We sell kitchen tools to households and want to add poultry shears: one-hand shears that spring open, cut up a chicken and trim fish, and lock shut for the drawer.
We plan on 200,000 a year.

1. One stroke cuts at least 65 mm of skin or cartilage. Wet bones up to 10 mm thick must be held while they are cut, not pushed out forwards.
2. At the bone, the hand's force at mid-grip must be at least doubled.
3. A strong hand gives 200 N at mid-grip. Nothing may bend for good, on a bone or closed on nothing.
4. Released, the shears open by themselves to a stop. Fully open, the reach from fingers to palm at mid-grip is 110 mm at most. Holding them shut takes 10 N at most.
5. A greasy hand must not slide off. Leave room for four fingers, at least 75 mm long and 18 mm wide at its middle.
6. The thumb of the cutting hand releases the lock with 10 N at most, oiled or dry.
7. Locked, the shears fit a drawer tray of 280 x 95 mm, and they weigh 200 g at most.
8. They also scrape fish scales and lift standard crown caps, 32 mm across and 6 mm high.
9. They go through the dishwasher without rusting.
10. They last 50,000 squeezes, and the owner can take up wear with ordinary household tools.
11. The factory cost aim is 4.50 euros, packed.

**Design reasoning**

**Where the bone goes**

The bone sets the layout. If it is cut at the tips, doubling the hand's force needs a mid-grip twice as far from the pivot as the tips. A 65 mm cut that starts 15 mm from the pivot puts the tips at 80 mm and mid-grip at 160 mm. Half of the finger room adds 38 mm, which makes 278 mm before there is any handle end or cap lifter. The tray allows 280 mm. So the bone goes close to the pivot, and the tips are left for skin.

I put the tips 92 mm from the pivot and mid-grip at 100 mm. A notch in the front blade holds the bone against the rear edge. It is deepest about 25 mm out, where 200 N becomes 200 x 100/25 = 800 N. Its front horn is at 44 mm, still 100/44 = 2.3 times the hand. The notch's front wall leans back 22 degrees, so once the blades are closer than that they trap the bone.

An opening of 28 degrees lets a 10 mm bone reach the notch's floor, and a 13 mm one still enters the notch. Fingers and palm already span about 31 degrees at 100 mm from the pivot, so the open reach is 2 x 100 x sin(59/2) = about 99 mm. Opening to 35 degrees would use up the whole 110 mm for bones that nobody asked for.

**Blades and grips**

Solid steel handles would be simple, but a lever thick enough for the palm is about 115 x 16 x 12 mm. With its oval section that is 19 cm³, or nearly 150 g, for one handle out of a 200 g allowance. I use flat steel blades whose tangs run inside polypropylene grips. The fingers go through a closed loop, which a greasy hand can't slide off, and the palm bears on an open lever. Soft TPE inlays with shallow grooves cover the loop's opening and the lever's back.

The blades are hardened 420 stainless, which takes an edge and can be passivated. Forging would allow a thick bolster, but it adds trimming and more grinding; at 4.50 euros I choose blanks from strip. The weakest place in the tangs is the rear one's neck, 6.8 x 3.2 mm and about 51 mm from mid-grip: 200 x 51/(3.2 x 6.8²/6) = about 415 MPa. The curve at its side raises that to perhaps 460 MPa, well under the 1,300 MPa or so at which hardened 420 yields. At the notch the front blade averages 8 mm in width, and a cut at the tips bends it to 200 x 100/92 x 67/(3.2 x 8²/6) = about 425 MPa.

The rear edge has a 35 degree bevel and 40 fine teeth at 1.5 mm pitch to grip wet skin. The front edge has 30 degrees, and 60 in the notch, where the bone is hard on it. Each blade is bowed 0.2 mm toward the other, starting 45 mm out, so that the edges press together where they cross. The bow starts past the notch because the horn must meet the rear edge level. The rear blade's back has 20 scallops for fish scales.

**A spring with nowhere to sit**

A compression spring between the handles would work, but it sits in the open and collects skin. I hide a torsion spring round the pivot, in facing ring grooves 2.35 mm deep. This fixes the blade thickness: 3.2 mm leaves 0.85 mm under the groove.

The chamber is 4.7 mm high and takes two turns of 1.5 mm wire. Square wire is 1.7 times as stiff as round wire of that width. Its rate is E x I/length = 185,000 x 0.42/110 = about 710 N mm per radian, or 12.4 per degree. With 17 degrees of wind left at the opening stop and 46 when squeezed, mid-grip feels 2.1 N open and 5.7 N shut.

Both ends of travel are held by one 4 mm spring pin in the rear blade, which runs in a blind arc in the front one, 14.5 mm from the pivot. Closed on nothing, it takes 200 x 100/14.5 = 1,380 N, and it bears half of its 11,240 N double-shear rating, or 5,620 N.

**Pivot**

A riveted pivot is cheaper, but the owner couldn't tighten it. I use a slotted screw with a 6.9 mm shoulder in the front blade's 7 mm bore and an M6 thread in the rear blade, locked behind by a nylon-insert nut. A thin wave washer under the head presses the blades together with about 35 N. A small bone 17 mm out loads the pivot with 1,180 + 200 = about 1,400 N. That acts about 2.3 mm above the rear blade, which bends the thread's 4.8 mm core to about 300 MPa. The 304 screw must therefore come work-hardened from the header, with a yield point of 450 MPa or more.

**Lock under the thumb**

A bail at the handle ends would be cheap, but it needs the other hand. I put a latch on a rivet 21 mm behind the pivot, with its pad where the thumb lies. Its nose stands as a strut under the front blade's heel. The spring's 560 N mm acts there at 14.1 mm, so the strut carries about 40 N. That push passes some 0.8 mm from the rivet's axis, on the side that keeps the nose in. The user squeezes, and pushes the pad toward the lever. A lobe on the rivet stops the latch at 26 degrees in a pocket of the rear blade. A wave washer behind the blade gives friction, so that the latch stays where it is put.

**Cap lifter**

A 1.9 mm steel hook is moulded into the loop's end. Its mouth is 7.2 mm wide for the 6 mm cap. The locked shears are the lever.

**Making 200,000**

The blades are pierced and blanked, with 0.5 mm of stock along the cutting edges, and bowed. The grooves, arc, pocket and thread are cut while they are soft. Then they are hardened, ground while a magnetic chuck pulls the bow flat, and tumbled, and the bevels and teeth are ground last. Hook and latch are pressed, hardened and tumbled. Screw and rivet are cold headed from 304, and the spring is coiled from 301 wire.

The grips are moulded straight round the steel, which saves a joining step. Notches in the tangs and holes in the hook key them. The moulds part at the blades' inner faces, and pins hold the steel steady; the soft second shot fills the holes that they leave. Nut, washers and stop pin are bought in standard sizes, except the thin pivot washer.

**Order of assembly**

Mould loop and lining over the rear blade and hook, and lever and pad over the front blade. Rivet the latch on. Lay the greased spring in the rear groove, and put the front half on wide open so that it catches the upper leg. Fit pivot washer and screw, wind the halves shut, latch them, and drive the stop pin from behind until it stands 2 mm above the inner face. Set the screw, hold it, and tighten the nut.

**Check against the brief**

1. Cut: met, about 75 mm. Bone: 13 mm goes in; the hold on wet bone is to be tested.
2. Force at the bone: met, 2.3 times at the horn and 4 at the deepest place.
3. 200 N: met by these sums for tangs, front blade, pin and screw; the screw has the least in hand and is to be tested. Pulling the locked shears apart that hard would overload latch and plastic; I have to ask you whether they must bear it.
4. Reach: met, about 99 mm. Holding shut: met, 5.7 N. Opening: not shown, since only 2.1 N is left at the stop. Dry, the pivot washer takes about 35 x 0.45 x 2 x 5/100 = 1.6 N of that, and the bowed edges rub too. Their drag has to be worked out, the spring given more wind if it needs it, and the opening tested.
5. Finger room: met, 86 x 22 mm. Greasy grip: to be tested.
6. Thumb force: missed when dry. The washer's 60 to 110 N rubs on two faces at about 4 mm radius, and the pad is 23 mm out. That gives 3 to 6 N oiled (friction 0.15), but 9 to 17 N dry (0.45). A weaker washer would let the latch wander. So a click between latch and rear blade must hold it, with a washer weak enough that the two together take 10 N at most when dry. The click's height and slope and the washer's force have to be worked out together and tried, since dry steel also climbs out of a click harder than oiled.
7. Size: met, 252 x 86 mm. Mass: met, 180 g.
8. Scales and caps: to be tested.
9. Dishwasher: every metal piece is stainless, but those of 420 must also be passivated after their last grinding or tumbling, a step to be added to the making; to be tested.
10. Life: to be tested, once the fatigue of the screw's thread and of the spring, at 570/(1.5³/6) = about 1,010 MPa when squeezed, is worked out. Wear: met, with a flat screwdriver and a 10 mm spanner.
11. Cost: not costed, so the 4.50 euros are unproven until pieces, assembly and packing are priced. Strip blanks, grips moulded in place and bought fasteners serve it.

Other limits and risks: locked, the tips stand about 0.6 mm apart, and stamping scatter may make that 2 mm. A hard drop on the lever's back may free the latch, oiled or dry. The blades would then spring open near feet or a grabbing hand. The click can't prevent that: if the floor stops a 0.9 m fall within 1 mm, the latch's 4.5 g, centred 11 mm from the rivet, turn it with 900 x 0.044 x 11 = about 440 N mm, and 10 N at the thumb is only 10 x 23 = 230. This hazard stays open: the latch has to be balanced about its rivet, so that a fall doesn't turn it. The leaflet also warns the owner to keep clear of falling shears, locked or open, and never to catch them. A bone that wedges the blades apart flattens the pivot washer, and I estimate a 0.1 mm gap at the notch until it is through.

The model that follows has neither the click nor the weaker washer nor the balanced latch. I won't release it until a latch with all three passes the dry thumb test and a drop test.

design.py (build123d, millimetres) builds the pieces and their assembly, and ends with product, the parts list, where each made piece names the folder of its shop programs. Its other words: bodies: what moves as one, the first standing still; joins: how the copies of a body hold; joints: a tree, each at 0 in the pose drawn; after: joints that move first; holds_by: the pair that keeps a setting, or hand, or load; flexible: thin and springy; stops: copies that meet at the end of a range; springs: their two ends; order: each copy with the way it comes from, and how far; show: about six seconds of the product at work; stands: false if it is held, hung or bolted down; set: formed after fitting; yearly: how many are made in a year; spec: the ratings, loads, sizes and flows of such a product.

FILE: design.py
import functools
import math

from build123d import *


# Plan sizes run from the pivot, y toward the tips. Outlines are corners (x, y, radius), anticlockwise.
# Blades
BLADE_T = 3.2
BORE = 7  # in the front blade; the rear one is tapped for the screw
EDGE_STOCK = 0.5  # the blanks reach so far past the cutting edges, and the bevels take it off
SET, SET_FROM = 0.2, 45  # each tip is bowed so far toward the other blade, from just past the notch; they are drawn sprung flat against each other
ROLL_R, ROLL_IN = 2.2, 2  # the front blade's rolled back, heel and shank: radius, and its centre's depth under both faces
FRONT_BEVEL, NOTCH_BEVEL = 30, 60  # degrees from the inner face
REAR_BEVEL = 35
NOTCH = [(4.9, 15.2, 1.6), (-4.2, 16.5, 8.5), (-4.6, 31, 30), (0.6, 43.8, 1.6)]
FRONT_EDGE = [NOTCH[-1], (-2, 67, 190), (0.7, 92, 0.8)]
FRONT_BACK = [(-1.7, 92, 1.6), (-6.6, 79, 120), (-13.3, 42, 300), (-13.9, -6.8, 3)]
HEEL = [(-10.6, -11.95, 0.6), (-8.25, -9.5, 1.6), (-3, -11.5, 10), (3.2, -11.8, 4), (10.6, -22.5, 50)]
FRONT_TANG = [(14.8, -34.5, 10), (34, -77, 120), (36.4, -115, 60), (34.8, -140, 2), (40.6, -140, 2), (44.6, -98, 200), (37.6, -52, 20)]
FRONT_SHANK = [(25.6, -28, 20), (20.2, -8.7, 100)]
FRONT_OUTLINE = NOTCH + FRONT_EDGE[1:] + FRONT_BACK + HEEL + FRONT_TANG + FRONT_SHANK
REAR_EDGE = [(0.6, 91.3, 0.8), (-5.4, 55, 250), (-5.7, 17, 8)]
REAR_RUN_OUT = (-21, 4, 0)  # where the rear bevel leaves the blade
TEETH, TOOTH_PITCH, TEETH_FROM = 40, 1.5, 9  # they grip skin and bone, and begin so far from the rear tip
GULLET_R, GULLET_DEPTH, GULLET_BEVEL = 0.8, 0.3, 45
REAR_SHOULDER = [(-14.2, 5, 15)]
REAR_SPUR = [(-14.2, -42.5, 12), (-20.6, -52.8, 1.8), (-17.2, -55, 1.8), (-11.3, -43.5, 7)]  # stiffens the root of the loop's outer bar
REAR_TANG = [(2.7, -47.5, 11), (3.4, -72, 60), (-0.5, -111, 3), (9, -112, 3), (12.6, -78, 120), (10.8, -53, 25), (4.8, -42.6, 8)]
REAR_EAR = [(8.6, -14.7, 4), (18.8, -8.8, 4)]  # carries the stop pin behind the front shank
REAR_SHANK = [(1.6, -28.6, 5), (5.2, -23, 8), *REAR_EAR, (9.1, 8.8, 5)]
REAR_TIP = (4.1, 91, 0.8)
SCALLOPS, SCALLOP_PITCH, SCALLOP_FROM = 20, 3.7, 13
SCALLOP_ARC = (270.4, 66, 267)  # centre and radius of the arc that they lie on
SCALLOP_CREST, SCALLOP_ROOT = (0.3, 2.5), (-0.65, 1)  # corner's offset from the arc, radius
KEY_D, FRONT_KEYS, REAR_KEYS = 4.2, [(34.6, -94), (43.6, -101), (35.2, -124)], [(1, -91), (10.5, -103)]  # notches that key the tangs to the plastic

# Torsion spring of square wire, wound to the left so that closing tightens it, and its chamber
WIRE, WIRE_CORNER, COIL_R, TURNS, COIL_PITCH, LEG = 1.5, 0.2, 8.3, 2, 1.52, 9
COIL_H = TURNS * COIL_PITCH
LEGS_AT = 168  # where both legs leave the coil, in degrees round the pivot
PRELOAD = 17  # degrees of wind that are left at the opening stop
HUB_R, GROOVE_W, GROOVE_DEPTH, GROOVE_FILLET = 7.1, 3.2, 2.35, 0.25
GROOVE_R = HUB_R + GROOVE_W / 2
COIL_SHIFT = HUB_R + WIRE / 2 - COIL_R  # the hubs are the coil's arbor: it lies against them where the legs leave
SLOT_R = HUB_R + WIRE - GROOVE_W / 2  # the leg bears on the slot's outer wall
SLOT_FROM, SLOT_TO = 5.3, LEG + 0.3

# Both stops: an ISO 8752 spring pin in the rear blade runs in a blind arc in the front one
SQUEEZED, OPEN = -1, 28  # travel, in degrees from the latched pose; both edges stay covered when squeezed
PIN_D, PIN_L, PIN_WALL, PIN_CHAMFER, PIN_SLIT, PIN_PROUD = 4, 6, 0.8, 0.75, 0.5, 2
PIN_R, PIN_ANGLE, ARC_W = 14.5, -27, 4.2
PIN_AT = Rot(Z=PIN_ANGLE) * Pos(PIN_R, 0)
ARC_PLAY = math.degrees((ARC_W - PIN_D) / 2 / PIN_R)
ARC_FROM, ARC_TO = PIN_ANGLE - OPEN + ARC_PLAY, PIN_ANGLE - SQUEEZED - ARC_PLAY

# Pivot screw, with an ISO metric M6 thread and a slot for a 1.2 mm flat driver
HEAD_D, HEAD_RIM, HEAD_H = 13.5, 0.8, 3
DRIVE_L, DRIVE_W, DRIVE_DEPTH, DRIVE_ANGLE = 11.2, 1.3, 2.1, 13
SHOULDER_D, SHOULDER_L, RUN_OUT = BORE - 0.1, 1.9, 1.2  # the front blade turns on the shoulder, and the thread runs out before it
THREAD, THREAD_PITCH, SCREW_L = 6, 1, 15  # set in the rear blade's thread, and locked there by the nut
PIVOT_WASHER = (7.2, 13, 0.15)  # bore, outside, thickness of the wave washer under the head
PIVOT_GAP = 0.18  # it is squeezed all but flat, and presses the blades together with 35 N; its waves aren't drawn
NUT_AF, NUT_HEX, NUT_COLLAR, NUT_H = 10, 5.2, 9.4, 7

# Latch; its sizes run from its rivet
RIVET_AT = (0.5, -21.2)
LATCH_T, BEND_R, RIVET_HOLE = 1.52, 2.3, 5
NOSE = [(-8.3, 11.6, 1.8), (-10.5, 10.3, 1.8), (-9.6, 3.2, 10), (-4.4, -2, 2)]
PUSH_ANGLE = -44  # the way that the heel pushes on the nose
LATCH_ARM = [(-4.9, -5.5, 4), (-3.7, -12, 10)]
PAD_AT = (1.8, -23.3)
LATCH_PAD = [(-4.1, -29.1, 5.7), (10.4, -29.1, 5.7)]
HORN = [(1.5, -7.2, 3), (5.6, -1.2, 5), (2.4, 8.3, 1.2), (0.3, 4.4, 0.8)]
LATCH_OUTLINE = NOSE + LATCH_ARM + LATCH_PAD + HORN
STEP_FROM, STEP_ANGLE = -5.6, 54
STEP_RISE = 6.8  # lifts the pad clear of both handles
RINGS, RING_R, RING_PITCH, RING_H = 3, 5, 0.9, 0.3
WAVE_WASHER, RIVET_WASHER = (5.3, 10, 0.5), (3.2, 9, 0.8)  # both behind the rear blade
WAVE_GAP = 0.75  # the height that the wave washer is squeezed to, the middle of its travel; its waves aren't drawn
RIVET_HEAD_D, RIVET_RIM, RIVET_HEAD_H = 7.6, 0.4, 1.7
RIVET_D, RIVET_L = RIVET_HOLE - 0.1, LATCH_T + BLADE_T + WAVE_GAP  # its shoulder runs through latch, blade and wave washer
TAIL_D, PEEN_D, PEEN_H = 3.1, 5, 1
# A lobe under the rivet's head is keyed in the latch and swings in a wider pocket of the rear blade, which stops the latch
LATCH_FREE = 26  # degrees
LOBE, POCKET = (RIVET_D / 2, 0.9, 2.6), (RIVET_HOLE / 2, 1.6, 2.5)  # radius round the axis, radius of the nose, distance between the two
LOBE_ANGLE, LOBE_L, LOBE_PLAY, POCKET_DEPTH = 130, 3, 0.05, 1.8
LOBE_SWING = math.degrees(math.acos((POCKET[0] - POCKET[1]) / POCKET[2]) - math.acos((POCKET[0] - LOBE[1]) / LOBE[2]))  # to each side of the pocket's middle
POCKET_AT = Pos(*RIVET_AT) * Rot(Z=LOBE_ANGLE + LATCH_FREE - LOBE_SWING)

# Opener hook
HOOK_T = 1.9
HOOK_PRONGS = [(-33.7, -151.2, 1.3), (-31.2, -152.1, 2), (-20.3, -146.8, 3.7), (-16.6, -154.3, 3.7), (-24.8, -157, 1), (-23.4, -159.9, 1.2), (-7.2, -157, 22)]
HOOK_ROOT = [(8.4, -116, 2), (-1.8, -114, 2), (-2.8, -134.5, 10), (-13, -142.5, 9), (-26, -134.6, 1)]
HOOK_HOLE, HOOK_KEYS = 2.4, [(2.8, -120), (-6.3, -142.2), (-21, -142.4)]

# Handles: rows (x, y of one edge, x, y of the other, half thickness, and on the loop the lining's depth in the opening)
LEVER_ROWS = [(9.5, -31.5, 28, -20, 6.1), (12, -35.5, 29.5, -25.5, 6.1), (14, -39.5, 30.5, -31, 6), (16, -44, 33, -37, 5.9),
              (17.5, -48, 37.5, -42, 5.9), (19, -51.5, 43, -45.5, 5.9), (20.5, -55, 44.3, -50.5, 6), (22.5, -60, 43.5, -57, 6.1),
              (25, -67, 44, -65, 6.1), (28, -77.5, 46, -76, 6.1), (31, -93, 48, -92, 6.1), (32.5, -108, 47.8, -108, 6),
              (32.8, -120, 46.8, -120, 5.9), (32.6, -127, 46.3, -127.5, 5.8), (32.4, -131.5, 47.5, -133, 5.7),
              (32.2, -136, 45.3, -138, 5.6), (31.8, -141, 42, -143.5, 5.4), (31.5, -144.5, 39.5, -147.5, 5.2)]
LOOP_ROWS = [(-4, -20, -6, -51.5, 6, 1.6), (-16.5, -21, -7.8, -51.9, 6, 1.6), (-18.8, -31, -9.6, -52.9, 6, 1.6), (-19, -42, -11.7, -54.8, 5.8, 1.8),
             (-22, -52, -14.5, -59, 5.5, 3), (-27, -63.5, -18.5, -67.5, 5.2, 3.3), (-33, -78, -24, -81, 5, 3.3), (-37, -93.5, -27.2, -95, 5, 3.7),
             (-37.6, -110, -28, -109.5, 5, 3.4), (-35.5, -124, -26, -122, 5, 3.5), (-31, -136, -22.5, -131.3, 5, 3.3), (-23.5, -143.8, -18.3, -136, 5, 1.8),
             (-13, -147, -13.5, -137.9, 5, 1.6), (-2.5, -144.3, -9, -135.8, 5.2, 1.6), (5.5, -134, -6, -130.5, 5.7, 1.6), (10.5, -121, -5, -120, 6.4, 1.6),
             (14, -106.5, -6, -106, 7, 1.6), (15.8, -92, -5, -92, 7, 1.6), (15.5, -77, -2.2, -77, 7, 1.6), (13.6, -61.5, 0, -64, 6.7, 1.3),
             (10.7, -50, -0.5, -56.5, 6.5, 1), (7.4, -44, -1.9, -53.5, 6.3, 1), (7.6, -37, -3.2, -52.3, 6.1, 1.3), (6.5, -26, -4.5, -51.7, 6, 1.6)]
FULLNESS, SECTION_STEPS = 2.6, 14  # a fullness of 2 would be an ellipse
LEVER_COLLAR, LEVER_BUTT, LOOP_COLLAR = (19.5, -29.1, 34), (36.5, -143.1, 164), (-4.4, -32.5, -17)  # end faces: x, y, slant
END_CROWN, END_ROUND = 60, 1.5
LUG = [(16.6, -42.8, 0.5), (14.4, -47, 1.5), (17.8, -56.5, 2), (24.5, -58, 0.5), (19.5, -43, 0.5)]
LUG_T, DRAFT = 6, 3
SOFT_SKIN, SEAM_INSET, RECESS_FILLET = 1.4, 0.3, 0.4  # the lining thins a little toward its seam
PAD_SEAM = [(41, -39.5), (34.5, -45.5), (32.4, -51), (33.6, -58.5), (37.5, -73.5), (40.5, -95), (41.3, -112), (41.3, -123), (42.4, -130), (45, -133.2), (51, -133.5)]
LINING_SEAM = [(-33, -110.5, 70), (-28.5, -129.8, 22), (-20.6, -141.5, 13), (-4.1, -140.1, 15), (6.9, -124.5, 35), (13, -93.6, 100),
               (11.5, -59.9, 25), (6.1, -50.8, 12), (-0.6, -47, 12), (-8.8, -47.6, 11), (-15.5, -52.4, 17), (-30.5, -84, 55)]
PEG_D, LEVER_PEGS, LOOP_PEGS = 2.2, [(36.5, -59), (42.9, -111)], [(7.5, -72), (5, -99), (1, -126)]  # mould pins steady the steel here; the soft shot fills their holes
GRIP_DEPTH = 0.5
RIB_ARC, RIBS, RIB_SLANT, RIB_W, RIB_L = [(0, -64.5), (-4.8, -92), (-5, -119.5)], 10, -34, 2.8, (18, 31)  # the length swells toward the middle
SLIT_ARC, SLITS, SLIT_SLANT, SLIT_W, SLIT_L = [(45.5, -71), (48, -95), (47, -119)], 7, 56, 1.2, (9, 10)
LEVER_BAND = [(11, -42), (14.5, -39), (17.5, -36.5), (22, -36.5), (24.5, -33.7), (28, -32.8), (32, -29.5)]
LOOP_BAND = [(-21, -39.8), (-16, -38.5), (-11.5, -37.2), (-6.5, -39.8), (-2, -39.5), (3, -39.5), (10, -42)]
BAND_W, BAND_DEPTH = 2.6, 0.3
PIVOT_HEIGHT = 160


def rounded(corners, close=True):
    """The line through corners (x, y, radius)."""
    with BuildLine() as line:
        FilletPolyline([c[:2] for c in corners], radius=[c[2] for c in (corners if close else corners[1:-1])], close=close)
    return line.wire()


def drawn_on(edge, before, after):
    """An edge carried straight on past its ends, where its bevel runs out."""
    def past(end, inner, by):
        p = Vector(end[:2]) + (Vector(end[:2]) - Vector(inner[:2])).normalized() * by
        return p.X, p.Y, 0
    return [past(edge[0], edge[1], before), *edge[1:-1], past(edge[-1], edge[-2], after)]


def with_stock(outline, edge):
    """A blank's outline: the sides along the cutting edge lie further out."""
    blank = []
    for before, corner, after in zip(outline[-1:] + outline, outline, outline[1:] + outline):
        come, go = ((Vector(b[:2]) - Vector(a[:2])).normalized() for a, b in ((before, corner), (corner, after)))
        place = Vector(corner[:2])
        if corner in edge:
            place += (come * (after in edge) - go * (before in edge)) * EDGE_STOCK / come.cross(go).Z
        blank.append((place.X, place.Y, corner[2]))
    return blank


FRONT_BEVELS = [(drawn_on(FRONT_EDGE, 18, 4), FRONT_BEVEL), (drawn_on(NOTCH, 3, 3), NOTCH_BEVEL)]
REAR_BEVELS = [(drawn_on(REAR_EDGE + [REAR_RUN_OUT], 4, 0), REAR_BEVEL)]
FRONT_ROLLS = [drawn_on(FRONT_BACK + HEEL[:1], 0, 2), drawn_on(HEEL + FRONT_TANG[:1], 2, 14)]


def scallop(k):
    """Corner k of the scalloped back: crests and roots in turn."""
    (x0, y0, r), (offset, radius) = SCALLOP_ARC, (SCALLOP_CREST, SCALLOP_ROOT)[k % 2]
    y = SCALLOP_FROM + k * SCALLOP_PITCH / 2
    return x0 - math.sqrt(r**2 - (y - y0) ** 2) + offset, y, radius


REAR_OUTLINE = REAR_EDGE + REAR_SHOULDER + REAR_SPUR + REAR_TANG + REAR_SHANK + [scallop(k) for k in range(2 * SCALLOPS + 1)] + [REAR_TIP]
FRONT_BLANK, REAR_BLANK = with_stock(FRONT_OUTLINE, NOTCH + FRONT_EDGE), with_stock(REAR_OUTLINE, REAR_EDGE)


def gullets():
    """The centres of the hollows between the teeth, just outside the rear edge."""
    edge = rounded(REAR_EDGE, close=False)
    spots = [(TEETH_FROM + k * TOOTH_PITCH) / edge.length for k in range(TEETH + 1)]
    return [edge @ u + (edge % u).rotate(Axis.Z, -90) * (GULLET_R - GULLET_DEPTH) for u in spots]


def across(edge):
    """The plane square to the start of an edge: x into the metal, y up."""
    way = Vector(edge[1][:2]) - Vector(edge[0][:2])
    return Plane(edge[0][:2], Vector(0, 0, 1).cross(way), way)


def lobe(r, nose_r, nose_at, play=0):
    """A circle that is drawn out along x to a round nose."""
    r, turn = r + play, math.acos((r - nose_r) / nose_at)
    x, y = r * math.cos(turn), r * math.sin(turn)
    with BuildSketch() as section:
        with BuildLine():
            FilletPolyline((x, -y), (r * r / x, 0), (x, y), radius=nose_r + play)
            ThreePointArc((x, y), (-r, 0), (x, -y))
        make_face()
    return section.sketch


def spring_seat(side):
    """A cutter for the ring groove and for the slot that leaves it on a tangent."""
    with BuildPart() as seat:
        with BuildSketch():
            Circle(HUB_R + GROOVE_W)
            Circle(HUB_R, mode=Mode.SUBTRACT)
            with Locations((SLOT_R, -side * (SLOT_FROM + SLOT_TO) / 2)):
                SlotCenterToCenter(SLOT_TO - SLOT_FROM, GROOVE_W, rotation=90)
        extrude(amount=GROOVE_DEPTH, both=True)
        fillet(seat.faces().filter_by(Axis.Z).edges(), GROOVE_FILLET)
    return Rot(Z=LEGS_AT) * seat.part


def blade(blank, bore, keys, bevels, side):
    """A blade with its inner face on z = 0. side: 1 if it lies above that, -1 if below."""
    with BuildPart() as part:
        with BuildSketch():
            make_face(rounded(blank).edges())
            Circle(bore / 2, mode=Mode.SUBTRACT)
            with Locations(keys):
                Circle(KEY_D / 2, mode=Mode.SUBTRACT)
        extrude(amount=side * BLADE_T, dir=(0, 0, 1))
        add(spring_seat(side), mode=Mode.SUBTRACT)
        for edge, angle in bevels:
            slope, high = side * math.tan(math.radians(angle)), side * (BLADE_T + 0.1)
            with BuildSketch(across(edge)):
                Polygon((-1, -slope), (high / slope, high), (-1, high), align=None)
            sweep(path=rounded(edge, close=False), mode=Mode.SUBTRACT)
    return part.part


@functools.cache
def make_front_blade():
    with BuildPart() as part:
        add(blade(FRONT_BLANK, BORE, FRONT_KEYS, FRONT_BEVELS, 1))
        for edge in FRONT_ROLLS:
            with BuildSketch(across(edge)):
                with Locations((ROLL_IN, BLADE_T - ROLL_IN)):
                    Rectangle(ROLL_R + 0.2, ROLL_R + 0.2, align=(Align.MAX, Align.MIN))
                    Circle(ROLL_R, mode=Mode.SUBTRACT)
            sweep(path=rounded(edge, close=False), mode=Mode.SUBTRACT)
        with BuildSketch():
            with BuildLine(mode=Mode.PRIVATE):
                arc = CenterArc((0, 0), PIN_R, ARC_FROM, ARC_TO - ARC_FROM)
            SlotArc(arc, ARC_W)
        extrude(amount=GROOVE_DEPTH, dir=(0, 0, 1), mode=Mode.SUBTRACT)
    return part.part


@functools.cache
def make_rear_blade():
    with BuildPart() as part:
        add(blade(REAR_BLANK, THREAD, REAR_KEYS, REAR_BEVELS, -1))
        with Locations(gullets()):
            Cone(GULLET_R + 1 / math.tan(math.radians(GULLET_BEVEL)), GULLET_R, 1, align=(Align.CENTER, Align.CENTER, Align.MAX), mode=Mode.SUBTRACT)
        with Locations(RIVET_AT):
            Hole(RIVET_HOLE / 2)
        extrude(POCKET_AT * lobe(*POCKET), amount=POCKET_DEPTH, dir=(0, 0, -1), mode=Mode.SUBTRACT)
        with Locations(PIN_AT):
            Hole(PIN_D / 2)
    return part.part


@functools.cache
def make_hook():
    with BuildPart() as part:
        with BuildSketch():
            make_face(rounded(HOOK_PRONGS + HOOK_ROOT).edges())
            with Locations(HOOK_KEYS):
                Circle(HOOK_HOLE / 2, mode=Mode.SUBTRACT)
        extrude(amount=HOOK_T / 2, both=True)
    return part.part


def even(rows, count=33):
    """Rows at even steps: a loft through uneven sections bulges."""
    left, right = (Edge.make_spline([(*row[i:i + 2], row[4]) for row in rows]) for i in (0, 2))
    return [(a.X, a.Y, b.X, b.Y, a.Z) for a, b in ((left @ (k / (count - 1)), right @ (k / (count - 1))) for k in range(count))]


@functools.cache
def flowing(ring, inset=0, lined=False):
    """The front half of the loop's (ring) or the lever's smooth body, or what lies inset under its skin; lined: and behind the loop's lining."""
    rows = LOOP_ROWS if ring else even(LEVER_ROWS)
    padded = [rows[-1], *rows, rows[0]] if ring else [rows[0], *rows, rows[-1]]
    turns = [math.pi * k / SECTION_STEPS for k in range(SECTION_STEPS + 1)]
    oval = [Vector(math.cos(t), math.sin(t)) / (abs(math.cos(t)) ** FULLNESS + abs(math.sin(t)) ** FULLNESS) ** (1 / FULLNESS) for t in turns]
    grid = []
    for before, row, after in zip(padded, rows, padded[2:]):
        a, b = (Vector(row[i:i + 2]) + (Vector(after[i:i + 2]) - Vector(before[i:i + 2])).normalized().rotate(Axis.Z, 90) * by
                for i, by in (((0, SEAM_INSET), (2, -row[5])) if lined else ((0, inset), (2, -inset))))
        grid.append([(a + b) / 2 + (b - a) / 2 * p.X + Vector(0, 0, (row[4] - inset) * p.Y) for p in oval])
    if not ring:
        return Solid.make_loft([Wire([Edge.make_spline(line, parameters=list(range(len(line)))), Edge.make_line(line[-1], line[0])]) for line in grid])
    wires = [Wire(Edge.make_spline(list(line), periodic=True, parameters=list(range(len(line) + 1)))) for line in zip(*grid)]
    return Solid(Shell([*Shell.make_loft(wires).faces(), Face(wires[-1], [wires[0]])]))


def skin(ring, plan, depth, lined=False):
    """A cutter for the skin of a handle, depth deep, inside a plan."""
    with BuildPart() as part:
        extrude(plan, amount=10, dir=(0, 0, 1))
        add(flowing(ring, depth, lined), mode=Mode.SUBTRACT)
    return part.part


def off_parting(faces):
    """The edges of these faces that rise from the parting plane."""
    return faces.edges().filter_by(lambda edge: edge.center().Z > 1)


def handle_form(ring, ends, band):
    """The front half of a handle's outside: the smooth body, its crowned ends and the wavy band round its neck."""
    with BuildSketch() as wave:
        with BuildLine():
            upper, lower = (Spline([(x, y + way * BAND_W / 2) for x, y in band]) for way in (1, -1))
            Line(upper @ 0, lower @ 0)
            Line(upper @ 1, lower @ 1)
        make_face()
    with BuildPart() as part:
        add(flowing(ring))
        for x, y, slant in ends:
            with BuildSketch(Pos(x, y) * Rot(Z=slant) * Plane.YZ.location):
                with Locations((8, 0)):
                    Rectangle(20, 20)
                with Locations(Pos(-END_CROWN, 0) * Rot(Z=90)):
                    Circle(END_CROWN, mode=Mode.SUBTRACT)
            extrude(amount=20, both=True, mode=Mode.SUBTRACT)
        fillet(off_parting(part.faces().filter_by(GeomType.CYLINDER)), END_ROUND)
        add(skin(ring, wave.sketch, BAND_DEPTH), mode=Mode.SUBTRACT)
    return part.part


@functools.cache
def lever_form():
    with BuildPart() as part:
        add(handle_form(False, [LEVER_COLLAR, LEVER_BUTT], LEVER_BAND))
        with BuildSketch():
            make_face(rounded(LUG).edges())
        extrude(amount=LUG_T / 2, taper=DRAFT)
    return part.part

@functools.cache
def loop_form():
    return handle_form(True, [LOOP_COLLAR], LOOP_BAND)

@functools.cache
def soft_zone(ring):
    """The room of the lining (ring) or of the palm pad."""
    with BuildSketch() as plan:
        with BuildLine():
            if ring:
                add(rounded(LINING_SEAM))
            else:
                Spline(PAD_SEAM)
                Polyline(PAD_SEAM[-1], (PAD_SEAM[-1][0], PAD_SEAM[0][1]), PAD_SEAM[0])
        make_face()
    with BuildPart() as zone:
        add(skin(ring, plan.sketch, SOFT_SKIN, lined=ring))
        fillet(off_parting(zone.faces().filter_by(GeomType.BSPLINE)), RECESS_FILLET)
        with Locations(LOOP_PEGS if ring else LEVER_PEGS):
            Cone(PEG_D / 2, PEG_D / 2 + 0.25, 8, align=(Align.CENTER, Align.CENTER, Align.MIN))
    return zone.part


def grooves(ring, arc, count, slant, width, lengths):
    """Cutters for a row of slanting, leaf-shaped grooves, evenly spaced along an arc."""
    line = Edge.make_three_point_arc(*arc)
    with BuildSketch() as plan:
        for k in range(count):
            length = lengths[0] + (lengths[1] - lengths[0]) * math.sin(math.pi * k / (count - 1))
            with Locations(line @ (k / (count - 1))):
                Ellipse(length / 2, width / 2, rotation=slant)
    return skin(ring, plan.sketch, GRIP_DEPTH)


def pad_slits():
    return grooves(False, SLIT_ARC, SLITS, SLIT_SLANT, SLIT_W, SLIT_L)


def lining_grooves():
    return grooves(True, RIB_ARC, RIBS, RIB_SLANT, RIB_W, RIB_L)


@functools.cache
def make_lever_handle():
    with BuildPart() as part:
        add(lever_form())
        add(soft_zone(False), mode=Mode.SUBTRACT)
        mirror(about=Plane.XY)
        add(make_front_blade(), mode=Mode.SUBTRACT)
    return part.part


@functools.cache
def make_loop_handle():
    with BuildPart() as part:
        add(loop_form())
        add(soft_zone(True), mode=Mode.SUBTRACT)
        mirror(about=Plane.XY)
        add([make_rear_blade(), make_hook()], mode=Mode.SUBTRACT)
    return part.part


@functools.cache
def make_palm_pad():
    with BuildPart() as part:
        add(flowing(False))
        add(soft_zone(False), mode=Mode.INTERSECT)
        add(pad_slits(), mode=Mode.SUBTRACT)
        mirror(about=Plane.XY)
        add(make_front_blade(), mode=Mode.SUBTRACT)
    return part.part


@functools.cache
def make_loop_lining():
    with BuildPart() as part:
        add(flowing(True))
        add(soft_zone(True), mode=Mode.INTERSECT)
        add(lining_grooves(), mode=Mode.SUBTRACT)
        mirror(about=Plane.XY)
        add([make_rear_blade(), make_hook()], mode=Mode.SUBTRACT)
    return part.part


def latch_form(lift):
    """All that lies under the latch's lower (lift 0) or upper face (lift LATCH_T): the step and the ringed pad."""
    foot = STEP_FROM + lift * math.tan(math.radians(STEP_ANGLE / 2))
    top = foot - STEP_RISE / math.tan(math.radians(STEP_ANGLE))
    side = [(18, lift, 0), (foot, lift, BEND_R + LATCH_T - lift), (top, STEP_RISE + lift, BEND_R + lift), (-36, STEP_RISE + lift, 0), (-36, -8, 0), (18, -8, 0)]
    with BuildPart() as part:
        with BuildSketch(Plane.YZ):
            make_face(rounded(side).edges())
        extrude(amount=18, both=True)
        for k in range(RINGS):
            with Locations((*PAD_AT, STEP_RISE + lift + k * RING_H)):
                Cone(RING_R - k * RING_PITCH, RING_R - k * RING_PITCH - RING_H, RING_H, align=(Align.CENTER, Align.CENTER, Align.MIN))
    return part.part


def make_latch():
    with BuildPart() as part:
        with BuildSketch():
            make_face(rounded(LATCH_OUTLINE).edges())
            add(lobe(*LOBE, play=LOBE_PLAY), rotation=LOBE_ANGLE, mode=Mode.SUBTRACT)
        extrude(amount=2 * STEP_RISE)
        add(latch_form(LATCH_T), mode=Mode.INTERSECT)
        add(latch_form(0), mode=Mode.SUBTRACT)
    return part.part


def domed(d, rim, height, shank):
    """A domed head on z = 0, over a shank given as (radius, z) from the head down to the axis."""
    with BuildPart() as part:
        with BuildSketch(Plane.XZ):
            with BuildLine():
                Polyline((d / 2, rim), (d / 2, 0), *shank, (0, height))
                TangentArc((0, height), (d / 2, rim), tangent=(1, 0))
            make_face()
        revolve(axis=Axis.Z)
    return part.part


def make_pivot_screw():
    shank = [(SHOULDER_D / 2, 0), (SHOULDER_D / 2, -SHOULDER_L), (THREAD / 2, -SHOULDER_L - 0.3), (THREAD / 2, 0.5 - SCREW_L), (THREAD / 2 - 0.5, -SCREW_L), (0, -SCREW_L)]
    with BuildPart() as part:
        add(domed(HEAD_D, HEAD_RIM, HEAD_H, shank))
        with BuildSketch(Plane.XY.offset(HEAD_H)):
            Rectangle(DRIVE_L, DRIVE_W)
        extrude(amount=-DRIVE_DEPTH, mode=Mode.SUBTRACT)
    return part.part


def rivet_shank(tail):
    """Shoulder and tail of the rivet, the tail so long."""
    return [(RIVET_D / 2, 0), (RIVET_D / 2, -RIVET_L), (TAIL_D / 2, -RIVET_L), (TAIL_D / 2, -RIVET_L - tail), (0, -RIVET_L - tail)]


def rivet_blank(tail):
    with BuildPart() as part:
        add(domed(RIVET_HEAD_D, RIVET_RIM, RIVET_HEAD_H, rivet_shank(tail)))
        extrude(lobe(*LOBE), amount=LOBE_L, dir=(0, 0, -1))
    return part.part


def make_latch_rivet():
    with BuildPart() as part:
        add(rivet_blank(RIVET_WASHER[2]))
        with BuildSketch(Plane.XY.offset(-RIVET_L - RIVET_WASHER[2])):
            Circle(PEEN_D / 2)
        extrude(amount=-PEEN_H)
        fillet(part.edges().sort_by(Axis.Z)[0], 0.7 * PEEN_H)
    return part.part


def make_spring():
    """Both legs leave the coil at +x."""
    with BuildPart() as part:
        with BuildLine():
            coil = Helix(COIL_PITCH, COIL_H, COIL_R, center=(0, 0, -COIL_H / 2), lefthand=True)
        with BuildSketch(Plane.XZ):
            with Locations((COIL_R, -COIL_H / 2)):
                RectangleRounded(WIRE, WIRE, WIRE_CORNER)
        sweep(path=coil, is_frenet=True)
        for end in part.faces().filter_by(GeomType.PLANE):
            extrude(end, amount=LEG)
    return part.part


def make_stop_pin():
    """Its slit faces -y, the way of the load."""
    with BuildPart() as part:
        Cylinder(PIN_D / 2, PIN_L)
        chamfer(part.edges().filter_by(GeomType.CIRCLE), PIN_CHAMFER, PIN_WALL / 2)
        Hole(PIN_D / 2 - PIN_WALL)
        with Locations((0, -PIN_D / 2)):
            Box(PIN_SLIT, PIN_D, PIN_L, mode=Mode.SUBTRACT)
    return part.part


def make_washer(bore, outside, thickness):
    with BuildPart() as part:
        with BuildSketch():
            Circle(outside / 2)
            Circle(bore / 2, mode=Mode.SUBTRACT)
        extrude(amount=thickness)
    return part.part


def make_lock_nut():
    with BuildPart() as part:
        with BuildSketch():
            RegularPolygon(NUT_AF / 2, 6, major_radius=False)
        extrude(amount=NUT_HEX)
        with BuildSketch():
            Circle(NUT_COLLAR / 2)
        extrude(amount=NUT_H)
        fillet(part.edges().sort_by(Axis.Z)[-1], 0.8)
        Hole(THREAD / 2)
    return part.part


# The shears stand tips up, the blades' inner faces on y = 0.
PIVOT = Location((0, 0, PIVOT_HEIGHT), (90, 0, 0))
RIVET = PIVOT * Pos(*RIVET_AT)
SEATED = Pos(Vector((RIVET_HOLE - RIVET_D) / 2, 0).rotate(Axis.Z, PUSH_ANGLE))  # the heel pushes the latch against its rivet, and the rivet against its hole
COIL = Rot(Z=LEGS_AT) * Pos(COIL_SHIFT, 0)

if __name__ == "__main__":
    assembly = Compound(children=[
        PIVOT * make_rear_blade(),  # Rear blade-1
        PIVOT * make_hook(),  # Hook-1
        PIVOT * make_loop_handle(),  # Loop handle-1
        PIVOT * make_loop_lining(),  # Loop lining-1
        PIVOT * make_front_blade(),  # Front blade-1
        PIVOT * make_lever_handle(),  # Lever handle-1
        PIVOT * make_palm_pad(),  # Palm pad-1
        RIVET * SEATED * SEATED * make_latch(),  # Latch-1
        RIVET * SEATED * Pos(Z=LATCH_T) * Rot(Z=LOBE_ANGLE) * make_latch_rivet(),  # Latch rivet-1
        RIVET * Pos(Z=-BLADE_T - WAVE_WASHER[2]) * make_washer(*WAVE_WASHER),  # Wave washer-1
        RIVET * SEATED * Pos(Z=LATCH_T - RIVET_L - RIVET_WASHER[2]) * make_washer(*RIVET_WASHER),  # Rivet washer-1
        PIVOT * COIL * make_spring(),  # Spring-1
        PIVOT * PIN_AT * Pos(Z=PIN_PROUD - PIN_L / 2) * make_stop_pin(),  # Stop pin-1
        PIVOT * Pos(Z=BLADE_T) * make_washer(*PIVOT_WASHER),  # Pivot washer-1
        PIVOT * Pos(Z=BLADE_T + PIVOT_GAP) * Rot(Z=DRIVE_ANGLE) * make_pivot_screw(),  # Pivot screw-1
        PIVOT * Pos(Z=-BLADE_T) * Rot(X=180) * make_lock_nut(),  # Lock nut-1
    ])


def at(place):
    return list((PIVOT * place).position)


TOWARD, AWAY = [0, -1, 0], [0, 1, 0]
product = {
    "name": "Poultry shears",
    "yearly": 200000,
    "stands": False,
    "pieces": {
        "Rear blade": {"folder": "rear_blade", "material": "stainless steel 420", "finish": "stainless steel",
                       "threads": [{"male": False, "d": THREAD, "pitch": THREAD_PITCH, "from": [0, 0, 0], "to": [0, 0, -BLADE_T]}]},
        "Front blade": {"folder": "front_blade", "material": "stainless steel 420", "finish": "stainless steel"},
        "Hook": {"folder": "hook", "material": "stainless steel 420", "finish": "stainless steel"},
        "Loop handle": {"folder": "loop_handle", "material": "PP", "finish": "black plastic"},
        "Lever handle": {"folder": "lever_handle", "material": "PP", "finish": "black plastic"},
        "Loop lining": {"folder": "loop_lining", "material": "TPE", "finish": "black rubber"},
        "Palm pad": {"folder": "palm_pad", "material": "TPE", "finish": "black rubber"},
        "Latch": {"folder": "latch", "material": "stainless steel 420", "finish": "stainless steel"},
        "Latch rivet": {"folder": "latch_rivet", "material": "stainless steel 304", "finish": "polished stainless steel", "set": True},
        "Spring": {"folder": "spring", "material": "stainless spring steel 301", "finish": "stainless steel"},
        "Pivot screw": {"folder": "pivot_screw", "material": "stainless steel 304", "finish": "polished stainless steel",
                        "threads": [{"male": True, "d": THREAD, "pitch": THREAD_PITCH, "from": [0, 0, -SHOULDER_L - RUN_OUT], "to": [0, 0, -SCREW_L]}]},
        "Wave washer": {"bought": "DIN137 M5", "material": "stainless spring steel 301", "finish": "stainless steel"},
        "Rivet washer": {"bought": "large washer ISO7093 M3, 9 x 0.8", "material": "stainless steel 304", "finish": "stainless steel"},
        "Pivot washer": {"bought": "wave spring washer 7.2 x 13 x 0.15, 0.75 high when free, 35 N", "material": "stainless spring steel 301", "finish": "stainless steel", "flexible": True},
        "Stop pin": {"bought": "slotted spring pin ISO 8752 4 x 6, heavy duty, 11.24 kN", "material": "stainless steel 420", "finish": "stainless steel"},
        "Lock nut": {"bought": "ISO7040 M6", "material": "stainless steel 304", "finish": "stainless steel"},
    },
    "bodies": {
        "loop half": ["Rear blade-1", "Hook-1", "Loop handle-1", "Loop lining-1", "Wave washer-1", "Spring-1", "Stop pin-1", "Pivot screw-1", "Pivot washer-1", "Lock nut-1"],
        "lever half": ["Front blade-1", "Lever handle-1", "Palm pad-1"],
        "latch": ["Latch-1", "Latch rivet-1", "Rivet washer-1"],
    },
    "joins": [["Loop handle-1", "Rear blade-1", "overmould"], ["Loop handle-1", "Hook-1", "overmould"], ["Loop lining-1", "Loop handle-1", "overmould"],
              ["Lever handle-1", "Front blade-1", "overmould"], ["Palm pad-1", "Lever handle-1", "overmould"], ["Latch rivet-1", "Rivet washer-1", "stake"],
              ["Stop pin-1", "Rear blade-1", "press"]],
    # The wave washer pulls on the rivet, whose head presses the latch against the rear blade.
    "joints": [
        {"name": "open", "type": "hinge", "on": "loop half", "moves": "lever half", "at": at(Pos()), "axis": TOWARD, "range": [SQUEEZED, OPEN], "after": {"unlatch": LATCH_FREE}},
        {"name": "unlatch", "type": "hinge", "on": "loop half", "moves": "latch", "at": at(Pos(*RIVET_AT) * SEATED), "axis": TOWARD, "range": [0, LATCH_FREE], "holds_by": ["Latch-1", "Rear blade-1"]},
    ],
    "stops": [{"joint": "open", "at": SQUEEZED, "between": ["Front blade-1", "Stop pin-1"]}, {"joint": "open", "at": OPEN, "between": ["Front blade-1", "Stop pin-1"]},
              {"joint": "unlatch", "at": 0, "between": ["Latch-1", "Front blade-1"]}, {"joint": "unlatch", "at": LATCH_FREE, "between": ["Latch rivet-1", "Rear blade-1"]}],
    "springs": [{"copy": "Spring-1", "from": ["loop half", at(COIL * Pos(COIL_R, LEG, -COIL_H / 2))], "to": ["lever half", at(COIL * Pos(COIL_R, -LEG, COIL_H / 2))]}],
    # Handles and inlays are moulded in place; the lever half goes on open, catches the spring's leg and is wound shut before the stop pin is driven in
    "order": [
        {"put": ["Rear blade-1", "Hook-1"]}, {"put": ["Loop handle-1"], "from": TOWARD, "travel": 20}, {"put": ["Loop lining-1"], "from": TOWARD, "travel": 20},
        {"put": ["Latch-1"], "from": TOWARD, "travel": 15}, {"put": ["Wave washer-1"], "from": AWAY, "travel": 15}, {"put": ["Rivet washer-1"], "from": AWAY, "travel": 15},
        {"put": ["Latch rivet-1"], "from": TOWARD, "travel": 20},  # it goes in before its washers and is peened last
        {"put": ["Spring-1"], "from": TOWARD, "travel": 15},
        {"group": "lever", "steps": [{"put": ["Front blade-1"]}, {"put": ["Lever handle-1"], "from": TOWARD, "travel": 20}, {"put": ["Palm pad-1"], "from": TOWARD, "travel": 20}]},
        {"put": ["@lever"], "from": TOWARD, "travel": 25},
        {"put": ["Pivot washer-1"], "from": TOWARD, "travel": 15}, {"put": ["Pivot screw-1"], "from": TOWARD, "travel": 25},
        {"put": ["Stop pin-1"], "from": AWAY, "travel": 15}, {"put": ["Lock nut-1"], "from": AWAY, "travel": 15},
    ],
    "show": [{"move": {"unlatch": LATCH_FREE}, "seconds": 0.7}, {"move": {"open": OPEN}, "seconds": 1}, {"move": {"open": SQUEEZED}, "seconds": 1.2},
             {"move": {"open": OPEN}, "seconds": 1}, {"move": {"open": 0}, "seconds": 1.2}, {"move": {"unlatch": 0}, "seconds": 0.7}],
    "spec": {"size": [86, None, 252], "grams": 180, "loads": [{"joint": "open", "newtons": 200}]},
}
